**Kick-off: twin-head pneumatic gantry gripper tooling**

A plastics moulder takes large mouldings out of a two-cavity press with a six-axis robot. It needs an air-driven gripper tool that picks up both mouldings at once and sets them down far apart, each turned by half a turn. We expect to build six tools a year. This is a middle-priced product: a stopped press costs more than a good part, but nobody pays for looks.

**The work**
- The cavities are 780 mm apart, centre to centre. The set-down places are at least 1,500 mm apart.
- Each moulding weighs up to 4 kg, with its centre of mass within 50 mm of the turning axis.
- The grip points must reach 750 mm below the robot's flange face, so that only the heads enter the mould, and must rise by at least 250 mm.
- Peak speeds are 400 mm/s outward and 300 mm/s in the lift.
- The moulder makes fingers for each moulding, up to 50 mm long. Each finger must open by at least 8 mm. Fingers may need air and a few sensors of their own.

**The robot**
- Its flange is ISO 9409-1-125-11-M10, with a 160 mm h8 rim and a 10 mm pin.
- It keeps the tool's long axis within 45 degrees of level and accelerates by 5 m/s² at most. With the heads lowered it keeps the tool upright.
- The tool may weigh 80 kg without mouldings and be 2,200 mm long.
- Filtered air at 6 bar and 24 V DC come from sockets on the robot's arm.

**Safety and control**
- If air or power fails, no head may fall and no moulding may drop.
- The controller needs a signal for every end position.

The choice of processes and suppliers is open.

---

**What hangs on the tool**

I start with the moving masses, because they load everything else. My estimate is 17 kg for one lowered head with its column and moulding, and 22 kg with its carriage. Lifting takes 17 × (9.8 + 5) = 250 N. Along the beams, tilted by 45 degrees, a carriage pulls with 22 × (6.9 + 5) = 262 N. With the head down, its centre of mass lies about 0.5 m under the guides, so 5 m/s² gives 17 × 5 × 0.5 = 42 N·m.

That moment decides the layout. On one central beam with a single 15 mm rail, a sideways acceleration would twist the block with all 42 N·m, or 2.8 kN across the rail's width. I use two beams with their rails 270 mm apart, where the same moment is a pair of 156 N. The columns hang between the beams.

The beams are 40 × 80 slotted profile, 1,992 mm long. At full spread each carries 108 N about 0.71 m beyond its last flange screw. With a second moment of about 70 cm⁴ it sags by 0.3 mm. A 40 × 40 profile, at about 10 cm⁴, would sag by nearly 2 mm and tilt the head as well.

**From 780 mm to over 1,500 mm**

Each carriage travels 450 mm, which puts the heads 1,680 mm apart. An ordinary cylinder of that stroke is about 550 mm long. With its front near 230 mm from the middle, its tail would run through the other carriage's drive plate, which stands at 284 mm. Between that plate and the beam there are only 34 mm, so it can't pass beside it either.

I therefore put two three-stage telescopic cylinders back to back on the centre line. Each barrel is 216 mm long and each stage moves 152 mm, which makes 456 mm. The spare 6 mm lets the outer stops end the travel instead of the cylinder. An upright holds the barrel's front, and a web under the flange plate cradles it further back. A floating joint keeps side load off the rod.

The price is uneven force. The first stage pushes with 0.6 × 1,963 mm² = 1,178 N, but the last, bore 28 with a 16 mm rod, pulls with only 249 N. Dual speed controllers meter the air in as well as out.

**Stopping a head that hangs so low**

From 400 mm/s, a plain urethane bumper that gives 3 mm decelerates the head at 27 m/s². That is 17 × 27 × 0.5 = 230 N·m on a pair of blocks that I expect to be rated at about 200. Two hydraulic absorbers with 9 mm of travel bring it down to 76 N·m. They take 18 J together. The moving mass brings 1.8 J, and even full first-stage thrust adds only 10.6 J.

Homeward, the cylinder's own end stops the carriage, so the throttles must bring it in slowly; I will start at 125 mm/s. The inner rail stops only keep the loose blocks on their rails until the carriage is fitted.

**Lift**

The column is the same 40 × 80 profile, with a rail on its front and rear faces. Its two blocks sit on side plates under the carriage. A round cylinder, bore 40 and stroke 300, stands beside it with its rod down and lifts with 633 N. Bore 32 with a 12 mm rod would give 415 N, and 250 N is 60% of that, too much for steady throttled motion. Here the load is 40%.

The end of the downward stroke brings 0.8 J of motion and about 4.6 J of thrust and weight. The two absorbers take 8 J. A pilot check valve in the lower port traps the air under the piston, so that a failed supply can't drop the head.

**Turn and grip inside a 90 mm head**

For half a turn I compare a rack with a vane. A rack on a 12 mm pinion radius moves 38 mm and needs at least as much toothed length, plus two pistons and end caps. That stands out well past the 90 mm head. A single vane, 50 mm high and 14 mm wide at a mean radius of 21 mm, gives 0.6 × 700 × 21 = 8.8 N·m inside it. I allow 2 N·m for seal drag. An off-centre moulding needs 4 × 11.9 × 0.05 = 2.4 N·m.

A pin in the turntable meets an adjustable absorber at each end, so the vane never strikes the barrier. The shaft is C45 steel in two 6003 bearings.

The gripper has a 50 mm piston that pushes a slotted cam. Its 18 mm stroke moves each jaw by 10 mm, so 1,178 N becomes 1,060 N a jaw before friction. Two direct pistons of equal force would each need a 47 mm bore lying across the head, and nothing would keep the jaws centred. With a 50 mm finger I expect about 430 N, still to be tested. Holding 4 kg at 5 m/s² with a friction coefficient of 0.1 needs 59 / 0.2 = 296 N. Grippers are usually chosen for twice that, and 592 N is more than I expect. The end of the downward stroke is harder still: stopping from 300 mm/s within the absorbers' 5 mm adds 9 m/s², which makes 4 × (9.8 + 5 + 9) = 95 N. The moulder's fingers therefore need rubber pads. Eight come loose with each tool, four to use and four to spare: nitrile, 20 × 30 mm and 3 mm thick, to be glued on, with the fingers' faces set back by as much. At a coefficient of 0.3, to be tested on the mouldings, even the doubled need is only 2 × 95 / 0.6 = 317 N. An off-centre moulding also twists between the pads, with 95 × 0.05 = 4.8 N·m. At a mean radius of about 10 mm they resist with 2 × 0.3 × 430 × 0.01 = 2.6 N·m, so the fingers also need ledges that stop it. A holding valve on the gripper keeps the grip if the air fails, and has two outlets for the fingers' air.

The cam is 42CrMo4 and the jaws are C45, steels that can be hardened, because they slide under load. Each jaw offers two M5 threads with seats for centring sleeves.

**Six a year**

At this volume I want no tooling that I can avoid. Beams, columns and end ties are sawn 6063 profile, joined mainly by slot nuts, which also let the rails be set in place. The stops clamp onto the rails. Plates and head bodies are milled from 6061. That asks for corner radii a cutter can reach and threads in few directions. Chain arms, guards, trays and the hose shelf are laser-cut and bent sheet. The one mould is for the nitrile frame that seals both vane and barrier, since no stock ring fits their rectangular outline. Rails, cylinders, absorbers, valves, chains and switches are bought.

**Air and signals**

One drag chain behind the rear beam feeds each carriage, and a second loops beside each column. A valve terminal and a sensor distributor for each side hang on the rear beam. Closed-centre valves stop spread and turn. Exhaust-centre valves serve lift and grip, so that their checks can shut. Three conduits with plug hoods run to the robot's arm.

**Assembly and service**

Flange plate and beams come first. Then one side is built up after the other, each beginning with its spread cylinder, web, rails and stops. Motors and grippers are closed and leak-tested aside, then bolted under the columns. Each finished carriage is lowered onto its blocks and coupled to its rod. End ties, the chains behind the rear beam, valves and hoses follow. A gripper comes off with four screws under its flange once its tubes and leads are free.

**Check against the brief**

- Spacing: met, 780 mm in and 1,680 mm out, against 1,500.
- Depth and lift: met, 863 mm below the robot's face against 750, and 300 mm of travel against 250.
- Half turn: met, 180 degrees between adjustable stops.
- Finger opening: met, 10 mm each against 8.
- Fingers' own air and sensors: met, two air outlets and an eight-pole plug a side.
- 4 kg: met for lift and turn; the grip misses until the fingers have ledges as well as the rubber pads, and its force and their friction are to be tested.
- Speeds: to be tested with the throttles set.
- Supplies: 6 bar and 24 V are all it uses, but at 400 mm/s both first stages draw 2 × 0.785 × 60 × 7 = 660 l/min of free air. I planned for 400, so the robot must give more or the sides travel in turn.
- Tilt and acceleration: the guides hold if the blocks' rating is confirmed, since 42 N·m from the robot on top of 76 at a stop makes 118 against about 200. The spread cylinder misses: at 45 degrees with the full 5 m/s² along the beams, 249 N faces 262 N, and a carriage could creep out of home. Each carriage needs a clamp on its beam rail, shut by springs and opened by air only while it travels, that holds 262 N with margin. Its make, its braking force and its bracket on the carriage are still to be worked out, and so is its air: the spread's closed-centre valve traps pressure in its own tubes, so the clamp needs a separate valve and a twelfth line through the chain behind the rear beam. The way home is made without a moulding and needs 18 × 11.9 = 214 N. That is 86% of the pull, where 60% was too much for the lift, so full tilt is a miss here too. The way out is made with a moulding, and there the last stage pushes with 0.6 × 616 = 370 N against 262 N. That is 71%, a miss as well. The robot must keep the beams level while the carriages travel either way, as it does with the heads down: 18 × 5 = 90 N is 36% homeward, and 22 × 5 = 110 N is 30% outward. The moulder has yet to agree to that, and friction must be measured.
- Air or power failure: provided for on lift and grip, to be tested by pulling tubes and timing the leakage, but missed on the spread. On sloping beams a carriage could still run down with its head if the air fails while its valve is open, so the rail clamps must be of a kind that can brake a moving carriage as well as hold a still one.
- Signals: met, two end signals on each of the four axes a side.
- Robot flange: met, though the cylinders leave only eight of the eleven screws within reach. Even if the whole mass hung 0.5 m below the face at 45 degrees, 77 × 11.9 × 0.5 = 458 N·m would pull each outer screw with 458 / (2 × 0.088) = 2.6 kN, a tenth of an M10's preload.
- Length: met, 2,000 mm over the end caps against 2,200.
- Mass: estimated at 69 kg against 80, by adding up the assemblies with bought parts taken as plain solids. It must be weighed, with the rail clamps on.
- Uptime: not shown. I need the moulder's cycles a year, then an endurance run of the seals.
- Price: not costed, which must be done before release.

Three more weak spots stay open. Raised columns stand 450 mm above the robot's face, so its arm must keep clear of them; the moulder must confirm that it can. The slow homeward arrival costs cycle time, and I must ask how much the press allows. And the hose pack hangs over the right carriage when parked; it must be bent up and plugged in before that side may move, so the controller must check all three hoods.

I haven't yet drawn the rail clamps or the rubber pads, so the model that follows lacks them. I won't release it for building until they are in.

design.py (build123d, millimetres) builds the pieces and their assembly, and ends with product, the parts list, where each made piece names the folder of its shop programs. Its other words: bodies: what moves as one, the first standing still; joins: how the copies of a body hold; joints: a tree, each at 0 in the pose drawn; stops: copies that meet at the end of a range; loops: pins that close a linkage; followers: pushed along until they touch; cables: drawn only; order: each copy with the way it comes from, and how far; show: about six seconds of the product at work; stands: false if it is held, hung or bolted down; mounted: what a wall, door or bench holds; part_of: the larger machine; yearly: how many are made in a year; spec: the ratings, loads, sizes and flows of such a product; drives: what moves each axis; tools: tool points with their payload. Part 1 of 4:

FILE: design.py
"""Twin-head pneumatic gantry tooling for a six-axis robot: each side spreads, lifts, turns and grips."""

import math
from collections import defaultdict

from build123d import *

# Heights count from the beams' top face; sizes of one side are those of the right-hand one.
TOP = 900  # beams' top face over the floor
PAYLOAD, AIR, SPREAD_SPEED, LIFT_SPEED = 4, 6, 400, 300  # kg on each head; bar; mm a second
# The robot keeps the beams within 45 degrees of level and accelerates by 5 m/s2 at most; with a column down it keeps that upright.
SIDES = {"left": -1, "right": 1}
UP, DOWN, FRONT, REAR, OUT, IN = (0, 0, 1), (0, 0, -1), (0, -1, 0), (0, 1, 0), (1, 0, 0), (-1, 0, 0)
LOW = (Align.CENTER, Align.CENTER, Align.MIN)
HIGH = (Align.CENTER, Align.CENTER, Align.MAX)

# Metric threads and screw heads; every screw without a lock nut goes in with medium threadlocker
PITCH = {3: 0.5, 4: 0.7, 5: 0.8, 6: 1, 8: 1.25, 10: 1.5}
CLEAR = {3: 3.4, 4: 4.5, 5: 5.5, 6: 6.6, 8: 9, 10: 11, 14: 14.5, 25: 25.5, 32: 32.5}
COUNTERBORE = {5: (9.5, 5.5), 6: (11, 6.5), 8: (14, 8.5)}  # across, deep
CAP_HEAD = {3: (5.5, 2.5), 4: (7, 3), 5: (8.5, 4), 6: (10, 5), 8: (13, 6)}  # across, key
SUNK_HEAD = {4: (8.96, 2.5), 5: (11.2, 3), 6: (13.44, 4), 8: (17.92, 5)}  # across, key
LEAD_IN, SEAL_LEAD_IN, SLIP, SPIGOT_PLAY = 0.5, 1, 0.02, 0.04  # chamfers; a slip hole's oversize; a spigot's undersize
EDGE_BREAK, EDGE_R = 0.3, 0.5  # on cut rims, and on milled upright edges
DOWEL, DOWEL_L, DOWEL_DEEP, DOWEL_HOLE, DOWEL_SLIP_HOLE = 6, 24, 14, 16, 12
PRESS = 0.02  # twice the scatter of pin and reamer
DOWEL_SEAT = DOWEL - PRESS
DIAMOND_HEAD, DIAMOND_LAND, DIAMOND_T = 5.99, 1.5, 4.5  # a diamond pin's head, g6: it bears crosswise only

# Slotted profile, 40 series with slot 8
CELL, PROFILE_R, CORE = 40, 4, 6.8
SLOT, SLOT_LIP, SLOT_ROOM, SLOT_FLANK, SLOT_DEEP = 8, 4.5, 21, 8, 12.2
PROFILE_WALL, CORNER_VOID = 1.5, 6.5
CAP_T, CAP_PEG, CAP_PEG_D = 4, 10, CORE + 0.04  # the round peg grips by ribs, drawn plain
CAP_BLADE = 2  # a second peg is a blade that grips crosswise only, and so takes up the scatter of the cores' pitch

# Frame
BEAM_L, BEAM_Y, BEAM_H = 1992, 135, 2 * CELL
FRAME_Y = BEAM_Y + CELL / 2
SIDE_SLOTS = (-CELL / 2, -3 * CELL / 2)
TIE_L, TIE_X = 326, BEAM_L / 2 - CELL / 2
TIE_PLATE_T, TIE_PLATE_W, TIE_PLATE_NOSE, TIE_BOLT, TIE_SCREW = 5, 44, 46, -33, 12
FLANGE_L, FLANGE_T, FLANGE_CORNER, FLANGE_PITCH = 260, 12, 5, 59
# Robot face ISO 9409-1-125-11-M10: the recess centres on its rim 160 h8, its pin enters the 10 H7 hole, and eight M10 go up into it beside the cylinders
ROBOT_OPENING, ROBOT_FACE, ROBOT_RECESS, ROBOT_PCD, ROBOT_PIN, ROBOT_PIN_ANGLE, SPARE_PIN_ANGLE = 80, 160, 2, 125, 10, 165, 150
SPARE_PIN_AT, ROBOT_PIN_AT, *ROBOT_BOLTS = [(ROBOT_PCD / 2 * math.cos(math.radians(a)), ROBOT_PCD / 2 * math.sin(math.radians(a)))
                                            for a in (SPARE_PIN_ANGLE, *range(ROBOT_PIN_ANGLE, ROBOT_PIN_ANGLE + 360, 30))]
FLANGE_SCREWS = [(k * FLANGE_PITCH, y) for y in (-BEAM_Y, BEAM_Y) for k in range(-2, 3)]
WEB_X, WEB_T, WEB_W, WEB_H, WEB_TAPER = 112, 12, 228, 78, 50  # cradles under the flange plate
WEB_SCREWS, WEB_DOWELS, WEB_THREAD = (-98, -54, 54, 98), (-84, 84), 15  # one round dowel and one diamond pin locate a web
FLANGE_DOWELS = [(x, y) for x in (-WEB_X, WEB_X) for y in (*WEB_DOWELS, -69, 69)]  # the inner pairs are spare
WEB_WINDOW = [(37, -22, 6), (108, -22, 5), (37, -77, 6)]
UNDER_X, UNDER_W, UNDER_T, UNDER_WAIST, UNDER_NOTCH, UNDER_BEVEL = 214, 100, 15, 70, 100, 24
UNDER_SCREWS = [(x, y) for x in (20, 60) for y in (-BEAM_Y, BEAM_Y)]
UPRIGHT_T, UPRIGHT_W, UPRIGHT_H, UPRIGHT_BORE, UPRIGHT_SCREW, UPRIGHT_THREAD = 12, 62, 77, 46, 12, 13
SCALE_W, SCALE_T, SCALE_Z, SCALE_STEP = 13, 0.5, -73, 10

# Profile rails, size 15, with flanged blocks
RAIL_W, RAIL_H, RAIL_WAIST, RAIL_PITCH, RAIL_SINK = 15, 15, 11, 60, 5.3
BLOCK_H, BLOCK_W, BLOCK_L, BLOCK_STEEL, BLOCK_BODY, BLOCK_GAP, BLOCK_FLANGE, WIPER = 24, 47, 61.4, 39.4, 32, 4.3, 8.9, 3
RETURN_Y, RETURN_Z, RETURN_D, UNDER_SEAL = 12, 10, 4, 1
BLOCK_HOLES = [(a, b) for a in (-15, 15) for b in (-19, 19)]  # along and across the rail
BEAM_RAIL_X, BEAM_RAIL_L, BEAM_RAIL_END = 146, 716, 25
COLUMN_RAIL_Z, COLUMN_RAIL_L, COLUMN_RAIL_END = 145, 530, 10
STOP_T, STOP_W, STOP_H, STOP_R, STOP_BUMPER, STOP_DAMPER, STOP_SCREW = 20, 36, 38, 10, 27, 29, 8
STOP_ROOM = 0.3  # over the rail and on the screws' side of it; the slot's other flank bears on the rail
STOP_CLAMPS = (-STOP_T / 4, -3 * STOP_T / 4)  # two screws of 4 kN hold 2,400 N along the rail
BUMPER_OUT, BUMPER_L, BUMPER_D, SHOCK_D, SHOCK_OUT, SHOCK_BACK = 18, 13, 16, 8, 25, 5
BUFFER_D, BUFFER_L, BUFFER_NOSE, BUFFER_PLAIN, BUFFER_NUT = 12, 52, 7, (3, 4.8), (14, 4)  # the outer stops' shock absorbers, M12x1
BUFFER_TAIL = BUFFER_NOSE - BUFFER_L
PLUNGER_D, PLUNGER_PISTON, PLUNGER_GUIDE, PLUNGER_BUTTON, PLUNGER_OUT = 3.2, (7, 4), 12, (9, 4), 17  # inside body and cap
PLUNGER_STROKE, PLUNGER_TRAVEL = 10, 9  # the red cap comes to rest on the absorber's nose before the stroke ends

# Spread: non-rotating three-stage telescopic cylinders, back to back
SPREAD, STAGES, SPREAD_Z = 450, 3, -34
SPREAD_RESERVE = 6  # stroke left when the carriage has pressed the outer shock absorbers home, so that they stop it
STAGE_STROKE = (SPREAD + SPREAD_RESERVE) / STAGES
BARREL_L, BARREL_W, BARREL_BOLTS, BARREL_BASE, BARREL_BORE = 216, 60, 46.5, 20, 50
BARREL_HOLES = [(a * BARREL_BOLTS / 2, b * BARREL_BOLTS / 2) for a in (-1, 1) for b in (-1, 1)]
STAGE_SIZES = [(44, 40, 222), (32, 28, 226), (16, 0, 233)]  # outside, bore, outer end
STAGE_PISTON, STAGE_FLOOR, ROD_FLANGE_T, ROD_FLANGE_W, ROD_FLANGE_LOBE, ROD_THREAD = 30, 6, 12, 64, 26, 16
ROD_STUD, ROD_FLATS, ROD_FLATS_L, ROD_KEYED, ROD_SOCKET = 10, 13, 4, 3, (24, 13.1)  # the flats keep the flange's lobes between the barrel's screws
ROD_FLANGE_X = STAGE_SIZES[-1][2] - ROD_KEYED
BARREL_PORTS, PORT_BOSS, SWITCH_GROOVE, HOME_SWITCH = (10, 34), 2, 13, 47
FLOAT_D, FLOAT_L, FLOAT_BALL, FLOAT_STUD, FLOAT_THREAD, FLOAT_BOSS = 45, 24, 22, 14, 14, 28  # the drive plate's boss

# Carriage; x counts from its middle
CARRIAGE_X, CARRIAGE_W, CARRIAGE_Y, CARRIAGE_T, CARRIAGE_CORNER = 329, 90, 161, 20, 9
CARRIAGE_TOP = BLOCK_H + CARRIAGE_T
WINDOW_X, WINDOW_Y, WINDOW_R = 58, 84, 15
HOLLOW_X, HOLLOW_Y, HOLLOW_AT, HOLLOW_R, HOLLOW_H = 70, 22, 97, 9, 12  # pockets in the plate's underside
COLUMN_U, COLUMN_GAP = 61, 2
COLUMN_X = CARRIAGE_X + COLUMN_U
SHIM = 0.5  # under each lift block, chosen from 0.3 to 0.8 to suit the column's profile
SIDE_IN, SIDE_T, SIDE_END, SIDE_LOW, SIDE_STEP, SIDE_LEDGE = CELL + BLOCK_H + SHIM, 16, 107, -47, 47, 20
SIDE_Y, SIDE_OUT = SIDE_IN + SIDE_T / 2, SIDE_IN + SIDE_T
SIDE_SCREWS, SIDE_DOWELS, SIDE_THREAD = (-28, 0, 28), (-14, 14), 15
LIFT_BLOCK_Z, HOLDER_U, HOLDER_SCREWS, LEDGE_HOLE_U, LEDGE_THREAD = -11, 98, (5, -27), 84, 6
DRIVE_T, DRIVE_LOW, DRIVE_TOP_Y, DRIVE_SIDE_Z, DRIVE_THREAD = 8, -62, 58, (-5, -32), 10
DRIVE_U, DRIVE_TOP_Z = DRIVE_T - CARRIAGE_W / 2, BLOCK_H + CARRIAGE_T / 2
SHEET = 3  # sheet brackets; the inside radius is one thickness
STIRRUP_W, STIRRUP_Y, STIRRUP_LOW, STIRRUP_EAR, STIRRUP_SLOT, STIRRUP_SLOT_R, STIRRUP_SLOT_Z = 60, 38, -136, 62, 28, 10, (-119, 10)
STIRRUP_SCREWS = [(u, y) for u in (-20, 0, 20) for y in (-51, 51)]  # the stirrup's ears

# Lift: round cylinder, bore 40
LIFT, TUBE_D, TUBE_BORE, TUBE_TOP, TUBE_FLATS, TUBE_PILOT, LIFT_ROD = 300, 47, 40, 246, 44, 25, 16
TUBE_LOW, TUBE_CAP, TUBE_PORT, TUBE_SEAM, LIFT_PISTON = STIRRUP_LOW + SHEET, 25, 11, 0.5, 29
TUBE_HOLES = [(a, b) for a in (-13, 13) for b in (-13, 13)]
BAND_Z, SPLITTER_Z, SPLITTER_TURN, CABLE_TIE_Z, CABLE_TIE_LOOP = (208, -88), 135, 25, (224, 112), 36
COUPLING_D, COUPLING_H, COUPLING_STUD, COUPLING_STUD_L = 31, 32, 10, 14
G18, G18_PITCH, G18_L, M5_L = 9.73, 0.907, 6, 4  # port thread G1/8; the fittings' thread lengths

# Column; x counts from its middle
COLUMN_TOP, FOOT_TOP, COLUMN_THREAD = 156, -520, 24
COLUMN_SEAT, COLUMN_PLAY = 4, 0.05  # the column stands in a seat of the foot, milled to suit the profile
COLUMN_L = COLUMN_TOP - FOOT_TOP + COLUMN_SEAT
BRACKET_T, BRACKET_W, BRACKET_TOP, BRACKET_LEDGE, BRACKET_NOSE, BRACKET_BEVEL, BRACKET_R = 8, 60, -459, -505, 20, 15, 8
BRACKET_SCREWS = [(y, z) for y in (-CELL / 2, CELL / 2) for z in (-468, -496)]
HEAD_W, FOOT_H, FOOT_CORNER, HEAD_BOLT = 90, 40, 3, 37
HEAD_BOLTS = [(a * HEAD_BOLT, b * HEAD_BOLT) for a in (-1, 1) for b in (-1, 1)]
PLUG_PLATE_W, PLUG_PLATE_H, PLUG_SCREW, PLUG_SCREW_Z, PLUG_Z, PLUG_TILT, PLUG_EARS = 64, 76, 24, -9, -52, 40, 18
FOOT_POCKET_X, FOOT_POCKET_Y, FOOT_POCKET_H, FOOT_POCKET_R = 80, 60, 22, 9
FOOT_DOWELS = [(0, -38), (0, 38)]
FOOT_THREAD, PLUG_PLATE_TOP, PLUG_PLATE_T, PLUG_EAR_T = 11, -2, 4, 2.5
SPLITTER_W, SPLITTER_H, SPLITTER_T, SPLITTER_HOLE, SPLITTER_HOLE_UP, SPLITTER_SOCKET, FOOT_SPLITTER_Z = 36, 20, 15, 13, 4, 8, -14

# Drag chains: pitch 30, six links to a half turn
LINK, LINK_W, LINK_H, LINK_CHEEK, LINK_PIN, LINK_BAR, BEND_LINKS, ANCHOR_FOOT, ANCHOR_T = 30, 60, 22, 2.8, 6, 2, 6, 12.5, 3.5
LINK_TURN = 180 / BEND_LINKS
CHAIN_R = LINK / 2 / math.sin(math.radians(LINK_TURN / 2))
ANCHOR_HOLES = [(7, -17), (-7, 17)]  # from the link's middle: along, across
GUARD_T, GUARD_W, GUARD_D, GUARD_L, GUARD_Z, GUARD_SLOT, GUARD_SLOT_L, GUARD_PITCH = 1.5, 77, 30, 550, -120, 20, 120, 180
GUARD_U = CELL / 2 + GUARD_W / 2
LOOP_Z, LOOP_BEFORE, LOOP_AFTER = 146, 18, 4  # the upright chain: centre of its bend, links before and after it
LOOP_REAR = SIDE_OUT + SHEET + ANCHOR_FOOT
LOOP_FRONT = LOOP_REAR - 2 * CHAIN_R
GUARD_Y = LOOP_FRONT - ANCHOR_FOOT - GUARD_T
GUARD_SCREWS = (-230, -80, 80, 230)
HOLDER_W, HOLDER_LEG, HOLDER_Z = 58, 17, LOOP_Z - (LOOP_AFTER - 0.5) * LINK
RUN_Y, RUN_TOP, RUN_BEFORE, RUN_AFTER = 195, 80, 3, 11  # the lying chain
RUN_LOW, RUN_X = RUN_TOP - 2 * CHAIN_R, CARRIAGE_X + (RUN_AFTER - 0.5) * LINK
ARM_W, ARM_OUT, ARM_SCREW, ARM_THREAD = 70, 228, 27, 11
TRAY_T, TRAY_L, TRAY_W, TRAY_RIM, TRAY_END, TRAY_SCREWS = 2, 380, 74, 10, 22, (-150, 0, 150)
TRAY_X = RUN_X - (RUN_BEFORE - 0.5) * LINK - TRAY_END + TRAY_L / 2

# Turn: single-vane motor, its seals and walls wetted with pneumatic grease; z counts from the housing's top
MOTOR_TOP, MOTOR_H, MOTOR_LEDGE, MOTOR_RELIEF, MOTOR_RELIEF_R, TURN = FOOT_TOP - FOOT_H, 76, 38, 27, 9, 180
CHAMBER, VANE_H, COVER_T, HUB, JOURNAL, JOURNAL_HOLE, VANE_PLAY, END_PLAY = 56, 50, 24, 28, 20, 21, 0.2, 0.3
CEILING = VANE_H - MOTOR_H
BEARING_D, BEARING_OD, BEARING_W, BEARING_RINGS, BEARING_DEEP, BEARING_RELIEF = 17, 35, 10, (22.8, 23.2), 15, 30  # 6003
BEARING_SEAT, BEARING_SUNK, BEARING_FLOAT = BEARING_OD - PRESS, 3.5, 1  # the lower one is fixed, in N7; the upper one floats, in H7
SHAFT_TOP, SHAFT_END, SHAFT_THREAD = -1.5, -117, 18
CLIP_GROOVE, CLIP_WIDE, CLIP_T, BORE_CLIP_GROOVE, BORE_CLIP_WIDE, BORE_CLIP_T = 16.2, 1.1, 1, 37, 1.6, 1.5  # DIN 471 17, DIN 472 35
KEY, KEY_L, KEY_DEEP, KEY_Z, KEYWAY = 5, 18, 3, -106.5, 10.8
VANE_W, VANE_HEEL, VANE_SEAT, VANE_SEAT_D, HUB_SEAT, VANE_THREAD = 26, 7, 21, 8, 10, 10  # the seats count from the axis
VANE_SCREWS = [(y, z) for y in (-7.5, 7.5) for z in (-15, 15)]
BLADE_W, BLADE_T, BLADE_LAND, BLADE_SQUEEZE, BLADE_GROOVE = 3, 2.8, 1, 0.3, 3  # moulded frames round vane and barrier, squeezed 10%
HUB_SEAL_T, HUB_SEAL_BORE, HUB_SEAL_PRESS, HUB_SEAL_COLLAR, HUB_SEAL_COLLAR_H, HUB_GLAND = 3, 21.2, 0.08, 23.2, 1.3, 1.7  # an O-ring behind each is squeezed 15%
BARRIER_W, BARRIER_PINS, BARRIER_PIN_L, BARRIER_PIN_DEEP, BARRIER_PIN_PLAY = 24, [(20, -6), (20, 6)], 60, 6, 0.1
COVER_SCREWS, COVER_DOWELS, COVER_THREAD = [(a * 38, b * 18) for a in (-1, 1) for b in (-1, 1)], [(-19, -39), (-19, 39)], 13
MOTOR_PORT_X, MOTOR_PORT_Z, PORT_THREAD, AIRWAY, AIRWAY_L, INLET, INLET_DEEP = 20, -20, 6, 3, 30, 5, 8
SEAL_CORD, SEAL_DEEP, SEAL_WIDE, FACE_SEAL = 2, 1.5, 2.65, 58  # O-rings that stand still are squeezed 25%
STRIKER, STRIKER_L, STRIKER_AT, TRACK_W, TRACK_DEEP, TRACK_OVERRUN = 8, 32, 31, 10, 15, 5  # a pin in the turntable runs in a track of the cover
ABSORBER_D, ABSORBER_L, ABSORBER_UP, ABSORBER_FREE, ABSORBER_FREE_L = 10, 49, 8, 10.5, 18  # one turn of each sets its end of the swing by 1.8 degrees
SWITCH_W, SWITCH_T, SWITCH_SINK, SWITCH_HOLE, SWITCH_THREAD, TURN_SWITCH_Z = 22, 14, 4, 7, 7, -13  # the turn switch counts from the cover's top
MAGNET_D, MAGNET_T, MAGNET_AT, MAGNET_PLAY = 6, 3, 43, 0.1  # in the turntable, one north up and one south up
WASHER = (8.4, 23, 4)
TABLE_W, TABLE_T, TABLE_GAP, TABLE_SPIGOT, TABLE_R, TABLE_BOLT, TABLE_DOWEL = 96, 12, 2, 4, 6, 38, (38, 26)  # bolts and dowel
TABLE_BOSS, TABLE_NOSE, TABLE_NOSE_H = 25, 21, 1  # only the hub's nose bears on the bearing's inner ring
TABLE_TOP = MOTOR_TOP - MOTOR_H - COVER_T - TABLE_GAP
TABLE_BOLTS = [(a * TABLE_BOLT, b * TABLE_BOLT) for a in (-1, 1) for b in (-1, 1)]

# Grip: a piston pushes a slotted cam that is guided in the jaw case, all greased; z counts from the top of the body
GRIP_TOP, BODY_H, BODY_FLANGE, BODY_BEVEL, BODY_HOLLOW, BODY_HOLLOW_H = TABLE_TOP - TABLE_T, 96, 16, 22, 78, 39
GRIP, STROKE = 10, 18  # of each jaw and of the piston: the slots lean 29 degrees
PISTON_D, PISTON_H, PISTON_BOSS, PISTON_BOSS_D, PISTON_PLAY, SPIGOT = 50, 16, 4, 29, 0.5, 11
PISTON_CORD, PISTON_GROOVE, PISTON_GROOVE_W, PISTON_LAND = 3, 44.6, 4.15, 2.5  # squeezed 10%
GUIDE_BAND = (47, 49.96, 4)
RING_MAGNET = (30, 45, 3)  # under the piston, opposite the grip switch
PISTON_ROD, ROD_PLAY, ROD_PILOT, PISTON_THREAD, SCREW_SEAL, SCREW_GLAND = 16, 0.07, 6, 16, 7, 11.5  # chrome takes 0.04 of the play
BUSH_OD, BUSH_L, ROD_GLAND, ROD_HOLE = 22, 16, 19.5, 16.5  # the rod's O-ring is squeezed 12%
BORE_H = SPIGOT + STROKE + PISTON_H + 2 * PISTON_BOSS
PISTON_TOP = BORE_H - BODY_H
GRIP_PORTS, VALVE_SCREW, VALVE_Z, VALVE_THREAD = (PISTON_TOP - 2, SPIGOT + 2 - BODY_H), 17, -76, 12
VALVE_T, VALVE_W, VALVE_H, VALVE_SOCKETS, FINGER_OUTLET = 30, 50, 76, (-18, -6, 6, 18), -22
CASE_H, POCKET_X, POCKET_Y, POCKET_R, POCKET_H, GUIDE_W, GUIDE_H, KEEPER_T, KEEPER_Y, GRIP_SWITCH_Z = 62, 26, 78, 7, 51, 44, 10, 8, 82, -86
CASE_LOW = -BODY_H - CASE_H
CASE_SCREWS, CASE_THREAD, CASE_DOWEL = [(a * 33, b * 18) for a in (-1, 1) for b in (-1, 1)], 12, (-38, 0)
FLUTE_W, FLUTE_DEEP, FLUTE_H, FLUTE_R, NIPPLE_Z, NIPPLE_THREAD = 20, 10, 40, 6, -42, 8  # the nipple counts from the case's top
CAM_T, CAM_H, CAM_TOP, CAM_PIN, CAM_PIN_Z, ROLLER, CAM_PLAY, CAM_OVERRUN = 10, 38, -108, 6, -136, 10, 0.1, 0.04  # the overrun in strokes
ROD_NECK, ROD_NECK_H, ROD_HEAD_H, NECK_PLAY, HEAD_ROOM, HEAD_ROOM_R = 9, 5, 6, 0.4, 21, 2.2  # the rod hangs in a T-slot, free of the cam's side load
JAW_Y, JAW_L, JAW_W, JAW_EAR, JAW_EAR_H, JAW_NOSE, JAW_NOSE_L, JAW_FORK, JAW_FORK_LOW, JAW_ROOT, JAW_PLAY = 29, 36, 24, 12, 19, 21, 28, 10.4, -7, 0.5, 0.1
FINGER_HOLES, FINGER_THREAD, FINGER_SLEEVE, FINGER_SLEEVE_SEAT = [(0, -12), (0, 4)], 10, 7, 1.6  # M5 with seats for centring sleeves 7 h7

# Grease nipple DIN 71412 A
GREASE_NIPPLE_D = 6  # thread, major diameter
GREASE_NIPPLE_DEEP = 5.5  # length of the thread
GREASE_NIPPLE_AF = 7  # hexagon, across flats
GREASE_NIPPLE_BODY = 3  # height of the hexagon
GREASE_NIPPLE_ANGLE = 0  # the head's lean from the thread's axis
GREASE_NIPPLE_Z = 3  # height at which the head's axis leaves the thread's
GREASE_NIPPLE_OUT = 0  # along the head's axis to its foot
GREASE_NIPPLE_HEAD = 6.5  # diameter of the head's bead, which the coupler grips

# Hose pack
CONDUIT_D, CONDUIT_ROOT, CONDUIT_RIB, CONDUIT_BORE, CONDUIT_GRIP = 34.5, 30, 5, 29, 18
GLAND_X, GLAND_Y, GLAND_D, GLAND_H, GLAND_THREAD, GLAND_NUT = (-46, 46, 0), 190, 42, 38, 32, (36, 5)
SHELF_Z, SHELF_T, SHELF_R, SHELF_W, SHELF_D, SHELF_LOW, SHELF_SCREWS = -26, 5, 7.5, 144, 62, -80, (-50, 0, 50)
CONDUITS = [  # centre line between gland and hood; the hood's lean outward and its heading
    ([(-23, 175, 69), (53, 122, 145), (136, 31, 198), (212, -62, 194), (295, -124, 143), (386, -125, 59), (447, -95, 0), (454, -94, -162)], 0, 233),
    ([(56, 169, 68), (95, 101, 131), (173, 2, 159), (255, -60, 147), (345, -98, 113), (421, -94, 70), (479, -66, 5), (518, -31, -117)], 5, 62),
    ([(18, 187, 73), (79, 149, 143), (184, 41, 172), (281, -49, 172), (377, -98, 138), (468, -80, 75), (537, -76, -50), (545, -88, -218)], -6, 140)]
STRAP_AT, STRAP_WAY, STRAP_W = (72, 126, 139), (6, -6, 5), 28
PACK_BEND, PACK_AXIS, PACK_SWING = 60, (11, -20, -2), 100  # from where the pack is parked up to the robot's arm
HOOD_R, HOOD_T, HOOD_CENTRE, HOOD_MOUTH, HOOD_LOW, HOOD_CHIN, HOOD_EDGE = 50, 42, (13, -96), (-6, 54), -140, 24, 8
MANIFOLD_X, MANIFOLD_L, MANIFOLD_Z, MANIFOLD_KNOBS, EAR_W, EAR_T = 294, 150, (-66, -8), (-62, -38, -14), 16, 6
DISTRIBUTOR_X, DISTRIBUTOR_L, DISTRIBUTOR_H, DISTRIBUTOR_T, DISTRIBUTOR_SOCKETS = 138, 96, 26, 20, (-38, -19, 0, 19, 38)
PLUG_L = 3.4  # a sensor plug's length, in diameters
UNIONS = {"left": [(273, -68, 45), (258, -66, 43)], "right": [(236, -50, 64), (222, -44, 56)]}
UNION_WAY, UNION_L = (0, -26, -16), 32
TUBE, LIFT_TUBE, CABLE, LEAD, LANE = 6, 8, 5, 3, 6.6
THROTTLE_UP, THROTTLE_OUT, TIE_T, TIE_W = 9, 22, 1.3, 4.8
DUAL_AT, DUAL_FOOT = 15, (10, 1)  # the telescope's stages differ in area, so a second needle at each of its ports meters the air in
CHECK_AT, CHECK_D, CHECK_H, ELBOW_D, ELBOW_H, PILOT_TUBE, PILOT_OUT = 20, 16, 15, 10, 9, 4, 13
TEE_AT, TEE_D, TEE_ARM = (-37, -32, -72), 10, 14  # from the carriage's middle
BUNDLES = {"Large": 21, "Medium": 15, "Small": 12, "Lift": 16}  # pulled tight across eight, four and two tubes, and the lift's two


def at(point, way=UP, along=None):
    """A place at point whose z axis points that way, and whose x axis points along."""
    return Plane(point, x_dir=along, z_dir=way).location


def outline(corners):
    """A flat shape through corners (x, y) or (x, y, radius)."""
    with BuildSketch() as sketch:
        with BuildLine():
            Polyline([c[:2] for c in corners], close=True)
        make_face()
        for x, y, radius in (c for c in corners if len(c) > 2):
            fillet(sketch.vertices().sort_by_distance((x, y, 0))[0], radius)
    return sketch.sketch


def fourfold(quarter):
    """The corners of a shape that is symmetric both ways, from those of its first quarter."""
    upper = [*quarter, *[(-x, y, *r) for x, y, *r in quarter[::-1]]]
    return [*upper, *[(x, -y, *r) for x, y, *r in upper[::-1]]]


def twofold(half):
    """The corners of a shape that is symmetric about its x axis, from those of its upper half."""
    return [*half, *[(x, -y, *r) for x, y, *r in half[::-1]]]


def bevelled(length, width, bevel):
    return fourfold([(length / 2, width / 2 - bevel), (length / 2 - bevel, width / 2)])


def prism(corners, start, end, plane=Plane.XY, mode=Mode.ADD):
    """Extrudes an outline between two heights over a plane."""
    extrude(plane.offset(start) * outline(corners), amount=end - start, dir=plane.z_dir, mode=mode)


def turned(steps):
    """Revolves a half section of (radius, z) about the z axis."""
    revolve(Plane.XZ * outline(steps), axis=Axis.Z)


def rod(d, start, end, mode=Mode.ADD):
    with Locations((0, 0, min(start, end))):
        Cylinder(d / 2, abs(end - start), align=LOW, mode=mode)


def hexagon(flats, start, end):
    prism([(flats / math.sqrt(3) * math.cos(k * math.pi / 3), flats / math.sqrt(3) * math.sin(k * math.pi / 3)) for k in range(6)], start, end)


def bore(d, depth, lead_in=0):
    """A flat-bottomed hole down from each current location."""
    Cylinder(d / 2, depth, align=HIGH, mode=Mode.SUBTRACT)
    if lead_in:
        Cone(d / 2, d / 2 + lead_in, lead_in, align=HIGH, mode=Mode.SUBTRACT)


def tapped(d, depth):
    """A blind thread, drilled three pitches deeper."""
    bore(d, depth)
    bore(d - PITCH[d], depth + 3 * PITCH[d])


def counterbored(d):
    CounterBoreHole(CLEAR[d] / 2, COUNTERBORE[d][0] / 2, COUNTERBORE[d][1])


def countersunk(d):
    CounterSinkHole(CLEAR[d] / 2, SUNK_HEAD[d][0] / 2, counter_sink_angle=90)


def break_rims(faces):
    """Breaks the rims of these faces; where two of them run into each other there is none."""
    edges = [edge for face in faces for edge in face.edges()]
    chamfer([edge for edge in edges if edges.count(edge) == 1], EDGE_BREAK)


def break_mouths(mouths, z, way=UP):
    """Breaks the mouths of holes, listed as (diameter, centres), in a face at that height."""
    for d, spots in mouths:
        with Locations(*[at((x, y, z), way) for x, y in spots]):
            bore(d, EDGE_BREAK, EDGE_BREAK)


def skins(strip):
    """The inside and outside of a folded strip: its bends, and the legs that run into them."""
    bends = strip.faces().filter_by(lambda face: face.geom_type == GeomType.CYLINDER and face.axis_of_rotation.is_parallel(Axis.X))
    return [face for face in strip.faces() if abs(face.normal_at().X) < 0.5 and any(edge in bend.edges() for bend in bends for edge in face.edges())]


def folded(line, thickness, width, radius=None):
    """A strip along x whose middle follows the corners (y, z); its inside radius is one thickness, unless given."""
    with BuildPart() as strip:
        with BuildSketch(Plane.YZ):
            with BuildLine() as middle:
                FilletPolyline(*line, radius=(radius or thickness) + thickness / 2)
                offset(middle.wire(), amount=thickness / 2, side=Side.BOTH, kind=Kind.INTERSECTION)
            make_face()
            for end, before in ((line[0], line[1]), (line[-1], line[-2])):
                with Locations(Location(end, math.degrees(math.atan2(end[1] - before[1], end[0] - before[0])))):
                    Rectangle(thickness, 1.5 * thickness, align=(Align.MIN, Align.CENTER), mode=Mode.SUBTRACT)
        extrude(amount=width / 2, both=True)
    return strip.part


# Profiles

def profile_cores(cells):
    return [(0, (k - (cells - 1) / 2) * CELL) for k in range(cells)]


def profile_section(cells):
    """The outline and the voids of a profile 40 wide and so many cells high."""
    w, h, neck = CELL / 2, cells * CELL / 2, SLOT_ROOM / 2 - (SLOT_DEEP - SLOT_FLANK)
    flank = [(SLOT / 2, 0), (SLOT / 2, SLOT_LIP), (SLOT_ROOM / 2, SLOT_LIP), (SLOT_ROOM / 2, SLOT_FLANK), (neck, SLOT_DEEP)]
    groove = [*[(-a, d) for a, d in flank], *flank[::-1]]
    half = [*[(w - d, y + a) for _, y in profile_cores(cells) for a, d in groove], (w, h, PROFILE_R), *[(-a, h - d) for a, d in groove], (-w, h, PROFILE_R)]
    far = CORNER_VOID + PROFILE_WALL
    corner = [(w - a, h - b, 1) for a, b in ((PROFILE_WALL, PROFILE_WALL), (far, PROFILE_WALL), (far, far), (PROFILE_WALL, far))]
    voids = [[(a * x, b * y, r) for x, y, r in corner] for a in (-1, 1) for b in (-1, 1)]
    if cells > 1:
        voids.append(fourfold([(w - PROFILE_WALL, far, 1), (11.5, far), (5, 14.5, 1)]))
    return [*half, *[(-x, -y, *r) for x, y, *r in half]], voids


def profile(cells, length):
    rim, voids = profile_section(cells)
    with BuildPart() as bar:
        prism(rim, 0, length)
        for void in voids:
            prism(void, 0, length, mode=Mode.SUBTRACT)
        with Locations(*profile_cores(cells)):
            Hole(CORE / 2)
    return bar.part


def make_beam():
    return profile(2, BEAM_L)


def make_end_tie():
    return profile(1, TIE_L)


def make_column():
    with BuildPart() as column:
        add(profile(2, COLUMN_L))
        with Locations(*[at((x, y, 0), DOWN) for x, y in profile_cores(2)]):
            bore(8, COLUMN_THREAD)
    return column.part


def make_cap(cells):
    with BuildPart() as cap:
        prism(fourfold([(CELL / 2, cells * CELL / 2, PROFILE_R)]), 0, CAP_T)
        fillet(cap.edges().group_by(Axis.Z)[-1], 1.5)
        with Locations(*profile_cores(cells)):
            Cylinder(CAP_PEG_D / 2, CAP_PEG, align=HIGH)
        chamfer(cap.edges().group_by(Axis.Z)[0], LEAD_IN)
        for x, y in profile_cores(cells)[1:]:
            with Locations(*[(x, y + s * (CAP_BLADE + CORE) / 2) for s in (-1, 1)]):
                Box(2 * CORE, CORE, CAP_PEG, align=HIGH, mode=Mode.SUBTRACT)
    return cap.part


# Frame plates

FLANGE_OUTLINE = bevelled(FLANGE_L, 2 * FRAME_Y, FLANGE_CORNER)
ROBOT_MOUTHS, FLANGE_MOUTHS = [(CLEAR[10], ROBOT_BOLTS), (ROBOT_PIN, [ROBOT_PIN_AT, SPARE_PIN_AT])], [(DOWEL + SLIP, FLANGE_DOWELS)]
WEB_OUTLINE = [(WEB_W / 2, 0), (BARREL_W / 2 + 0.5, 0), (BARREL_W / 2 + 0.5, SPREAD_Z - BARREL_W / 2, 5.5), (-BARREL_W / 2 - 0.5, SPREAD_Z - BARREL_W / 2, 5.5),
               (-BARREL_W / 2 - 0.5, 0), (-WEB_W / 2, 0), (-WEB_W / 2, WEB_TAPER - WEB_H), (-WEB_TAPER, -WEB_H), (WEB_TAPER, -WEB_H), (WEB_W / 2, WEB_TAPER - WEB_H)]
WEB_WINDOWS = [[(s * x, y, r) for x, y, r in WEB_WINDOW] for s in (-1, 1)]
UNDER_OUTLINE = twofold([(UNDER_WAIST, UNDER_NOTCH, 10), (UNDER_W, UNDER_NOTCH, EDGE_R), (UNDER_W, FRAME_Y - UNDER_BEVEL), (UNDER_W - UNDER_BEVEL, FRAME_Y), (FLANGE_CORNER, FRAME_Y), (0, FRAME_Y - FLANGE_CORNER)])
UPRIGHT_U = BARREL_L + UPRIGHT_T / 2 - UNDER_X
UNDER_MOUTHS = [(COUNTERBORE[8][0], UNDER_SCREWS), (COUNTERBORE[6][0], [(UPRIGHT_U, y) for y in (-UPRIGHT_SCREW, UPRIGHT_SCREW)])]
UPRIGHT_LOW = -BEAM_H - SPREAD_Z
UPRIGHT_OUTLINE = [(UPRIGHT_W / 2, UPRIGHT_LOW), (UPRIGHT_W / 2, UPRIGHT_LOW + UPRIGHT_H, 2), (-UPRIGHT_W / 2, UPRIGHT_LOW + UPRIGHT_H, 2), (-UPRIGHT_W / 2, UPRIGHT_LOW)]
ROD_FLANGE_OUTLINE = fourfold([(ROD_FLANGE_W / 2, ROD_FLANGE_LOBE / 2, 2), (15, 15, 6), (ROD_FLANGE_LOBE / 2, ROD_FLANGE_W / 2, 2)])
ROD_SOCKET_OUTLINE = fourfold([(ROD_SOCKET[0] / 2, ROD_SOCKET[1] / 2, 4.5)])
TIE_PLATE_OUTLINE = twofold([(CELL / 2, TIE_PLATE_W / 2, 2), (-TIE_PLATE_NOSE, TIE_PLATE_W / 2, 12)])
STOP_OUTLINE = [(STOP_W / 2, 0), (STOP_W / 2, STOP_H, STOP_R), (-STOP_W / 2, STOP_H, STOP_R), (-STOP_W / 2, 0)]


def make_flange_plate():
    with BuildPart() as plate:
        prism(FLANGE_OUTLINE, 0, FLANGE_T)
        break_rims(plate.faces().filter_by(Axis.Z))
        with Locations(at((0, 0, 0), DOWN)):
            bore(ROBOT_OPENING, FLANGE_T, EDGE_BREAK)
        with Locations((0, 0, FLANGE_T)):
            bore(ROBOT_FACE, ROBOT_RECESS, LEAD_IN)
            with Locations((0, 0, -ROBOT_RECESS)):
                bore(ROBOT_OPENING, FLANGE_T, LEAD_IN)
            with Locations(*ROBOT_BOLTS):
                Hole(CLEAR[10] / 2)
            with Locations(ROBOT_PIN_AT, SPARE_PIN_AT):
                Hole(ROBOT_PIN / 2)
            with Locations(*FLANGE_SCREWS):
                countersunk(8)
            with Locations(*[(x, y) for x in (-WEB_X, WEB_X) for y in WEB_SCREWS]):
                countersunk(6)
            with Locations(*FLANGE_DOWELS):
                Hole((DOWEL + SLIP) / 2)
        break_mouths(FLANGE_MOUTHS, FLANGE_T)
        break_mouths(ROBOT_MOUTHS, FLANGE_T - ROBOT_RECESS)
        break_mouths(FLANGE_MOUTHS + ROBOT_MOUTHS, 0, DOWN)
    return plate.part


def make_web():
    with BuildPart() as web:
        prism(WEB_OUTLINE, -WEB_T / 2, WEB_T / 2)
        for window in WEB_WINDOWS:
            prism(window, -WEB_T / 2, WEB_T / 2, mode=Mode.SUBTRACT)
        with Locations(*[at((x, 0, 0), REAR) for x in WEB_SCREWS]):
            tapped(6, WEB_THREAD)
        with Locations(*[at((x, 0, 0), REAR) for x in WEB_DOWELS]):
            bore(DOWEL_SEAT, DOWEL_HOLE)
    return web.part


def make_under_plate():
    with BuildPart() as plate:
        prism(UNDER_OUTLINE, -UNDER_T, 0)
        break_rims(plate.faces().filter_by(Axis.Z))
        with Locations(*[at((x, y, -UNDER_T), DOWN) for x, y in UNDER_SCREWS]):
            counterbored(8)
        with Locations(*[at((UPRIGHT_U, y, -UNDER_T), DOWN) for y in (-UPRIGHT_SCREW, UPRIGHT_SCREW)]):
            counterbored(6)
        break_mouths(UNDER_MOUTHS, -UNDER_T, DOWN)
    return plate.part


def make_upright():
    with BuildPart() as upright:
        prism(UPRIGHT_OUTLINE, 0, UPRIGHT_T)
        Hole(UPRIGHT_BORE / 2)
        with Locations(*BARREL_HOLES):
            Hole(CLEAR[8] / 2)
        with Locations(*[at((x, UPRIGHT_LOW, UPRIGHT_T / 2), FRONT) for x in (-UPRIGHT_SCREW, UPRIGHT_SCREW)]):
            tapped(6, UPRIGHT_THREAD)
    return upright.part


def make_rod_flange():
    with BuildPart() as flange:
        prism(ROD_FLANGE_OUTLINE, 0, ROD_FLANGE_T)
        prism(ROD_SOCKET_OUTLINE, 0, ROD_KEYED, mode=Mode.SUBTRACT)
        Hole(CLEAR[ROD_STUD] / 2)
    return flange.part


def make_tie_plate():
    with BuildPart() as plate:
        prism(TIE_PLATE_OUTLINE, 0, TIE_PLATE_T)
        with Locations((TIE_BOLT, 0)):
            Hole(CLEAR[8] / 2)
        with Locations(*[at((0, y, 0), DOWN) for y in (-TIE_SCREW, TIE_SCREW)]):
            countersunk(5)
    return plate.part


def make_stop(thread, height):
    """Straddles the rail; two screws from the side bear in the rail's waist."""
    with BuildPart() as stop:
        prism(STOP_OUTLINE, -STOP_T, 0)
        with Locations((STOP_ROOM / 2, 0)):
            Box(RAIL_W + STOP_ROOM, 2 * (RAIL_H + STOP_ROOM), 2 * STOP_T, mode=Mode.SUBTRACT)
        with Locations((0, height)):
            Hole(thread / 2)
        with Locations(*[at((STOP_W / 2, STOP_SCREW, z), OUT) for z in STOP_CLAMPS]):
            bore(5, STOP_W / 2)
    return stop.part


def make_bumper_stop():
    return make_stop(6, STOP_BUMPER)


def make_damper_stop():
    return make_stop(SHOCK_D, STOP_DAMPER)


def make_outer_stop():
    return make_stop(BUFFER_D, STOP_BUMPER)


# Carriage

NOTCH_U, NOTCH_Y = COLUMN_U - CELL / 2 - COLUMN_GAP, CELL + 2 * COLUMN_GAP
CARRIAGE_OUTLINE = twofold([(NOTCH_U, NOTCH_Y, 5.5), (CARRIAGE_W / 2, NOTCH_Y, EDGE_R), (CARRIAGE_W / 2, CARRIAGE_Y - CARRIAGE_CORNER), (CARRIAGE_W / 2 - CARRIAGE_CORNER, CARRIAGE_Y),
                            (CARRIAGE_CORNER - CARRIAGE_W / 2, CARRIAGE_Y), (-CARRIAGE_W / 2, CARRIAGE_Y - CARRIAGE_CORNER), (-CARRIAGE_W / 2, SIDE_OUT + DRIVE_T, EDGE_R), (DRIVE_U, SIDE_OUT + DRIVE_T, 6)])
WINDOW_OUTLINE = fourfold([(WINDOW_X / 2, WINDOW_Y / 2, WINDOW_R)])
HOLLOW_OUTLINES = [[(x, y + s * HOLLOW_AT, r) for x, y, r in fourfold([(HOLLOW_X / 2, HOLLOW_Y / 2, HOLLOW_R)])] for s in (-1, 1)]
CARRIAGE_SCREWS = [(a, y + b) for y in (-BEAM_Y, BEAM_Y) for a, b in BLOCK_HOLES]
CARRIAGE_MOUTHS = [(COUNTERBORE[5][0], CARRIAGE_SCREWS), (5, STIRRUP_SCREWS),
                   *[(d, [(u, y) for y in (-SIDE_Y, SIDE_Y) for u in row]) for d, row in ((DOWEL + SLIP, SIDE_DOWELS), (COUNTERBORE[8][0], SIDE_SCREWS))]]
SIDE_OUTLINE = [(DRIVE_U, SIDE_LOW), (SIDE_END, SIDE_LOW, 2), (SIDE_END, SIDE_LEDGE, 2), (SIDE_STEP + 2 * (BLOCK_H - SIDE_LEDGE), SIDE_LEDGE, 8), (SIDE_STEP, BLOCK_H), (DRIVE_U, BLOCK_H)]
LIFT_BLOCK_SCREWS = [(COLUMN_U + b, LIFT_BLOCK_Z + a) for a, b in BLOCK_HOLES]
DRIVE_OUTLINE = [(SIDE_OUT, CARRIAGE_TOP), (-SIDE_OUT, CARRIAGE_TOP), (-SIDE_OUT, SIDE_LOW), (-FLOAT_D, DRIVE_LOW), (FLOAT_D, DRIVE_LOW), (SIDE_OUT, SIDE_LOW)]
DRIVE_SIDE_SCREWS = [(y, z) for y in (-SIDE_Y, SIDE_Y) for z in DRIVE_SIDE_Z]
DRIVE_TOP_SCREWS = [(y, DRIVE_TOP_Z) for y in (-DRIVE_TOP_Y, DRIVE_TOP_Y)]
STIRRUP_LINE = [(y * s, z) for s in (-1, 1) for y, z in [(STIRRUP_EAR, BLOCK_H - SHEET / 2), (STIRRUP_Y - SHEET / 2, BLOCK_H - SHEET / 2), (STIRRUP_Y - SHEET / 2, STIRRUP_LOW + SHEET / 2)][::-s]]
SHIM_OUTLINE = fourfold([(BLOCK_STEEL / 2, BLOCK_W / 2, 2)])
HOLDER_MID = COLUMN_U + GUARD_U
HOLDER_OUTLINE = [(HOLDER_MID - HOLDER_W / 2, HOLDER_SCREWS[1] - 10, 3), (HOLDER_MID - HOLDER_W / 2 + HOLDER_LEG, HOLDER_SCREWS[1] - 10, 3), (HOLDER_MID + HOLDER_W / 2, HOLDER_Z - LINK / 2, 3),
                  (HOLDER_MID + HOLDER_W / 2, HOLDER_Z + LINK / 2, 3), (HOLDER_MID - HOLDER_W / 2, HOLDER_Z + LINK / 2, 3)]
HOLDER_HOLES = [(HOLDER_MID + s * b, HOLDER_Z + a) for a, b in ANCHOR_HOLES for s in (-1, 1)]  # both diagonals: it serves either side

ARM_TOP = RUN_TOP - ANCHOR_FOOT
ARM_LINE = [(CARRIAGE_Y + SHEET / 2, BLOCK_H + 2), (CARRIAGE_Y + SHEET / 2, ARM_TOP - SHEET / 2), (ARM_OUT, ARM_TOP - SHEET / 2)]


def make_carriage_plate():
    with BuildPart() as plate:
        prism(CARRIAGE_OUTLINE, 0, CARRIAGE_T)
        prism(WINDOW_OUTLINE, 0, CARRIAGE_T, mode=Mode.SUBTRACT)
        for hollow in HOLLOW_OUTLINES:
            prism(hollow, 0, HOLLOW_H, mode=Mode.SUBTRACT)
        break_rims([plate.faces().sort_by(Axis.Z)[k] for k in (0, -1)])
        with Locations((0, 0, CARRIAGE_T)):
            with Locations(*CARRIAGE_SCREWS):
                counterbored(5)
            with Locations(*[(u, y) for u in SIDE_SCREWS for y in (-SIDE_Y, SIDE_Y)]):
                counterbored(8)
            with Locations(*[(u, y) for u in SIDE_DOWELS for y in (-SIDE_Y, SIDE_Y)]):
                Hole((DOWEL + SLIP) / 2)
            with Locations(*STIRRUP_SCREWS):
                Hole(5 / 2)
        break_mouths(CARRIAGE_MOUTHS, CARRIAGE_T)
        with Locations(*[at((DRIVE_U, y, CARRIAGE_T / 2), IN) for y, _ in DRIVE_TOP_SCREWS]):
            tapped(6, DRIVE_THREAD)
        with Locations(at((DRIVE_U, 0, CARRIAGE_T / 2), IN)):
            bore(8, WINDOW_X / 2)
        with Locations(*[at((u, s * CARRIAGE_Y, CARRIAGE_T / 2), (0, s, 0)) for u in (-ARM_SCREW, ARM_SCREW) for s in (-1, 1)]):
            tapped(5, ARM_THREAD)  # at both ends, so that the plate serves either side
    return plate.part


def make_side_plate_a():
    with BuildPart() as plate:
        prism(SIDE_OUTLINE, -SIDE_T / 2, SIDE_T / 2)
        with Locations((0, 0, SIDE_T / 2)):
            with Locations(*LIFT_BLOCK_SCREWS):
                counterbored(5)
            with Locations(*[(HOLDER_U, z) for z in HOLDER_SCREWS]):
                Hole(6 / 2)
        with Locations(*[at((u, BLOCK_H, 0), REAR) for u in SIDE_SCREWS]):
            tapped(8, SIDE_THREAD)
        with Locations(*[at((u, BLOCK_H, 0), REAR) for u in SIDE_DOWELS]):
            bore(DOWEL_SEAT, DOWEL_HOLE)
        with Locations(at((LEDGE_HOLE_U, SIDE_LEDGE, 0), REAR)):
            tapped(4, LEDGE_THREAD)
        with Locations(*[at((DRIVE_U, z, 0), IN) for z in DRIVE_SIDE_Z]):
            tapped(5, DRIVE_THREAD)
    return plate.part


def make_side_plate_b():
    with BuildPart() as plate:
        add(make_side_plate_a())
        mirror(about=Plane.XY, mode=Mode.REPLACE)
    return plate.part


def make_drive_plate():
    with BuildPart() as plate:
        prism(DRIVE_OUTLINE, 0, DRIVE_T)
        with Locations((0, SPREAD_Z)):
            rod(FLOAT_BOSS, 0, FLOAT_THREAD)
        for d, spots in ((CLEAR[5], DRIVE_SIDE_SCREWS), (CLEAR[6], DRIVE_TOP_SCREWS), (CLEAR[8], [(0, DRIVE_TOP_Z)]), (FLOAT_STUD, [(0, SPREAD_Z)])):
            with Locations(*spots):
                Hole(d / 2)
    return plate.part


def make_block_shim():
    with BuildPart() as shim:
        prism(SHIM_OUTLINE, 0, SHIM)
        with Locations(*BLOCK_HOLES):
            Hole(CLEAR[5] / 2)
    return shim.part


def make_stirrup():
    with BuildPart() as stirrup:
        add(folded(STIRRUP_LINE, SHEET, STIRRUP_W))
        with BuildSketch(Plane.XZ):
            with Locations((0, sum(STIRRUP_SLOT_Z) / 2)):
                RectangleRounded(STIRRUP_SLOT, STIRRUP_SLOT_Z[1] - STIRRUP_SLOT_Z[0], STIRRUP_SLOT_R)
        extrude(amount=STIRRUP_Y, both=True, mode=Mode.SUBTRACT)
        for d, spots in ((CLEAR[TUBE_PILOT], [(0, 0)]), (CLEAR[6], TUBE_HOLES), (CLEAR[5], STIRRUP_SCREWS)):
            with Locations(*spots):
                Hole(d / 2)
    return stirrup.part


def make_chain_holder():
    with BuildPart() as holder:
        prism(HOLDER_OUTLINE, -SHEET / 2, SHEET / 2)
        with Locations(*HOLDER_HOLES):
            Hole(CLEAR[4] / 2)
        with Locations(*[(HOLDER_U, z) for z in HOLDER_SCREWS]):
            Hole(CLEAR[6] / 2)
    return holder.part


def make_chain_arm():
    with BuildPart() as arm:
        add(folded(ARM_LINE, SHEET, ARM_W))
        with Locations(*[(a, RUN_Y + b, ARM_TOP) for a, b in ANCHOR_HOLES]):
            Hole(CLEAR[4] / 2)
        with Locations(*[at((u, CARRIAGE_Y, DRIVE_TOP_Z), REAR) for u in (-ARM_SCREW, ARM_SCREW)]):
            Hole(CLEAR[5] / 2)
    return arm.part


# Behind the rear beam

TRAY_TOP = RUN_LOW - ANCHOR_FOOT
TRAY_LINE = [(TRAY_T / 2, SIDE_SLOTS[0] + TRAY_RIM), (TRAY_T / 2, TRAY_TOP - TRAY_T / 2), (TRAY_W, TRAY_TOP - TRAY_T / 2)]
TRAY_HOLES = [(s * (TRAY_L / 2 - TRAY_END) + a, RUN_Y - FRAME_Y + b) for s in (-1, 1) for a, b in ANCHOR_HOLES]
SHELF_LINE = [(SHELF_T / 2, SHELF_LOW), (SHELF_T / 2, SHELF_Z - SHELF_T / 2), (SHELF_D, SHELF_Z - SHELF_T / 2)]


def make_chain_tray():
    with BuildPart() as tray:
        add(folded(TRAY_LINE, TRAY_T, TRAY_L))
        break_rims(skins(tray))
        with Locations(*TRAY_HOLES):
            Hole(CLEAR[4] / 2)
        with Locations(*[at((x, 0, SIDE_SLOTS[0]), REAR) for x in TRAY_SCREWS]):
            Hole(CLEAR[6] / 2)
    return tray.part


def make_gland_shelf():
    with BuildPart() as shelf:
        add(folded(SHELF_LINE, SHELF_T, SHELF_W, SHELF_R))
        with Locations(*[(x, GLAND_Y - FRAME_Y) for x in GLAND_X]):
            Hole(CLEAR[GLAND_THREAD] / 2)
        with Locations(*[at((x, 0, SIDE_SLOTS[1]), REAR) for x in SHELF_SCREWS]):
            Hole(CLEAR[8] / 2)
    return shelf.part


# Column

GUARD_LINE = [(s * (GUARD_W - GUARD_T) / 2, z) for s, z in ((-1, GUARD_D), (-1, GUARD_T / 2), (1, GUARD_T / 2), (1, GUARD_D))]
GUARD_SLOTS = (-GUARD_PITCH, 0, GUARD_PITCH)
GUARD_HOLES = [(LOOP_Z - (LOOP_BEFORE - 0.5) * LINK - GUARD_Z + a, b) for a, b in ANCHOR_HOLES]
GUARD_SCREW_UP = -CELL / 2 - GUARD_Y
BRACKET_REACH = COLUMN_U - CELL / 2
BRACKET_OUTLINE = twofold([(0, BRACKET_W / 2), (BRACKET_BEVEL - BRACKET_REACH - BRACKET_NOSE, BRACKET_W / 2, 2 * BRACKET_R),
                           (-BRACKET_REACH - BRACKET_NOSE, BRACKET_W / 2 - BRACKET_BEVEL, 2 * BRACKET_R)])
FOOT_OUTLINE = bevelled(HEAD_W, HEAD_W, FOOT_CORNER)
COLUMN_SEAT_OUTLINE = fourfold([((CELL + COLUMN_PLAY) / 2, CELL + COLUMN_PLAY / 2, PROFILE_R - 0.5)])
FOOT_POCKET_OUTLINE = fourfold([(FOOT_POCKET_X / 2, FOOT_POCKET_Y / 2, FOOT_POCKET_R)])
PLUG_PLATE_OUTLINE = [(PLUG_PLATE_W / 2, 0, 4), (-PLUG_PLATE_W / 2, 0, 4), (-PLUG_PLATE_W / 2, -PLUG_PLATE_H, 8), (PLUG_PLATE_W / 2, -PLUG_PLATE_H, 8)]
PLUG_HOLES = [(s * PLUG_EARS * math.cos(math.radians(PLUG_TILT)), PLUG_Z + s * PLUG_EARS * math.sin(math.radians(PLUG_TILT))) for s in (-1, 1)]


def make_chain_guard():
    with BuildPart() as guard:
        add(folded(GUARD_LINE, GUARD_T, GUARD_L))
        with BuildSketch():
            with Locations(*[(x, 0) for x in GUARD_SLOTS]):
                SlotOverall(GUARD_SLOT_L, GUARD_SLOT)
        extrude(amount=GUARD_T, mode=Mode.SUBTRACT)
        break_rims(skins(guard))
        with Locations(*GUARD_HOLES):
            Hole(CLEAR[4] / 2)
        with Locations(*[at((x, 0, GUARD_SCREW_UP), REAR) for x in GUARD_SCREWS]):
            Hole(CLEAR[6] / 2)  # through both flanges: the key passes the far one
    return guard.part


def make_rod_bracket():
    with BuildPart() as bracket:
        prism(BRACKET_OUTLINE, -BRACKET_T, 0)
        with Locations((-BRACKET_T / 2, 0, 0)):
            Box(BRACKET_T, BRACKET_W, BRACKET_TOP - BRACKET_LEDGE, align=LOW)
        fillet(bracket.edges().filter_by(Axis.X).group_by(Axis.Z)[-1], BRACKET_R)
        with Locations((-BRACKET_REACH, 0)):
            Hole(COUPLING_STUD / 2)
        with Locations(*[at((0, y, z - BRACKET_LEDGE), OUT) for y, z in BRACKET_SCREWS]):
            Hole(CLEAR[6] / 2)
    return bracket.part


def make_foot():
    with BuildPart() as foot:
        prism(FOOT_OUTLINE, -FOOT_H, 0)
        with Locations(*HEAD_BOLTS):
            counterbored(6)
        prism(FOOT_POCKET_OUTLINE, -FOOT_H, FOOT_POCKET_H - FOOT_H, mode=Mode.SUBTRACT)
        prism(COLUMN_SEAT_OUTLINE, -COLUMN_SEAT, 0, mode=Mode.SUBTRACT)
        with Locations(*profile_cores(2)):
            Hole(CLEAR[8] / 2)
        with Locations(*[at((x, y, -FOOT_H), DOWN) for x, y in FOOT_DOWELS]):
            bore(DOWEL + SLIP, DOWEL_SLIP_HOLE)
        with Locations(*[at((-HEAD_W / 2, y, PLUG_PLATE_TOP + PLUG_SCREW_Z), IN) for y in (-PLUG_SCREW, PLUG_SCREW)]):
            tapped(5, FOOT_THREAD)
        with Locations(*[at((HEAD_W / 2, y, FOOT_SPLITTER_Z + SPLITTER_HOLE_UP), OUT) for y in (-SPLITTER_HOLE, SPLITTER_HOLE)]):
            tapped(3, SWITCH_THREAD)
    return foot.part


def make_plug_plate():
    with BuildPart() as plate:
        prism(PLUG_PLATE_OUTLINE, 0, PLUG_PLATE_T)
        with Locations(*[(x, PLUG_SCREW_Z) for x in (-PLUG_SCREW, PLUG_SCREW)]):
            Hole(CLEAR[5] / 2)
        with Locations(*PLUG_HOLES):
            Hole(3 / 2)
    return plate.part


# Vane motor

SQUARE_OUTLINE = fourfold([(HEAD_W / 2, HEAD_W / 2, FOOT_CORNER)])
RELIEF = [(HEAD_W / 2, MOTOR_RELIEF, EDGE_R), (MOTOR_RELIEF, MOTOR_RELIEF, MOTOR_RELIEF_R), (MOTOR_RELIEF, HEAD_W / 2, EDGE_R)]
RELIEVED_OUTLINE = fourfold(RELIEF)
COVER_OUTLINE = twofold([(HEAD_W / 2, HEAD_W / 2, FOOT_CORNER), *[(-x, y, *r) for x, y, *r in RELIEF[::-1]]])  # its outer corners hold the shock absorbers
TABLE_OUTLINE = fourfold([(TABLE_W / 2, TABLE_W / 2, TABLE_R)])
VANE_R, VANE_L, VANE_Z = CHAMBER / 2 - VANE_PLAY, VANE_H - 2 * END_PLAY, CEILING - VANE_H / 2
BARRIER_FACE, BARRIER_L = HUB / 2 + VANE_PLAY, VANE_H - VANE_PLAY
BLADE_IN, BLADE_OUT, BLADE_END = HUB / 2 - BLADE_SQUEEZE, CHAMBER / 2 + BLADE_SQUEEZE, VANE_H / 2 + BLADE_SQUEEZE
ROOT_IN, ROOT_OUT, ROOT_END = BLADE_IN + BLADE_W, BLADE_OUT - BLADE_W, BLADE_END - BLADE_W  # the floors of the seals' grooves
SEAL_OUTLINE, SEAL_WINDOW = twofold([(BLADE_OUT, BLADE_END), (BLADE_IN, BLADE_END)]), twofold([(ROOT_OUT, ROOT_END), (ROOT_IN, ROOT_END)])
HUB_Z, HUB_SEAL_SEAT = (VANE_Z - VANE_L / 2, VANE_Z + VANE_L / 2), HUB_SEAL_T - END_PLAY + HUB_GLAND
INLETS = [(MOTOR_PORT_X, s * (HEAD_W / 2 - AIRWAY_L)) for s in (-1, 1)]  # in the ceiling, each side of the barrier
PIN_HOLE, PIN_SOCKET = BARRIER_PIN_DEEP + 1, BARRIER_PIN_L - VANE_H - BARRIER_PIN_DEEP + 1  # for the barrier's pins, in housing and cover
MAGNETS = [(0, -MAGNET_AT), (0, MAGNET_AT)]
BEARING_Z = (-BEARING_DEEP, BEARING_SUNK - MOTOR_H - COVER_T)
CLIP_Z, FLOATING_SEAT, FIXED_SEAT, TABLE_HUB_H = BEARING_W - BEARING_DEEP, BEARING_DEEP + BEARING_FLOAT, BEARING_SUNK + BEARING_W, BEARING_SUNK + TABLE_GAP
TRACK_START, TRACK_ANGLE = 90 - TRACK_OVERRUN, TURN + 2 * TRACK_OVERRUN
ABSORBERS = [(HEAD_W / 2, s * STRIKER_AT, ABSORBER_UP - COVER_T) for s in (-1, 1)]
TABLE_DOWEL_TURNED = (-TABLE_DOWEL[1], TABLE_DOWEL[0])  # the turntable's x axis lies along the vane
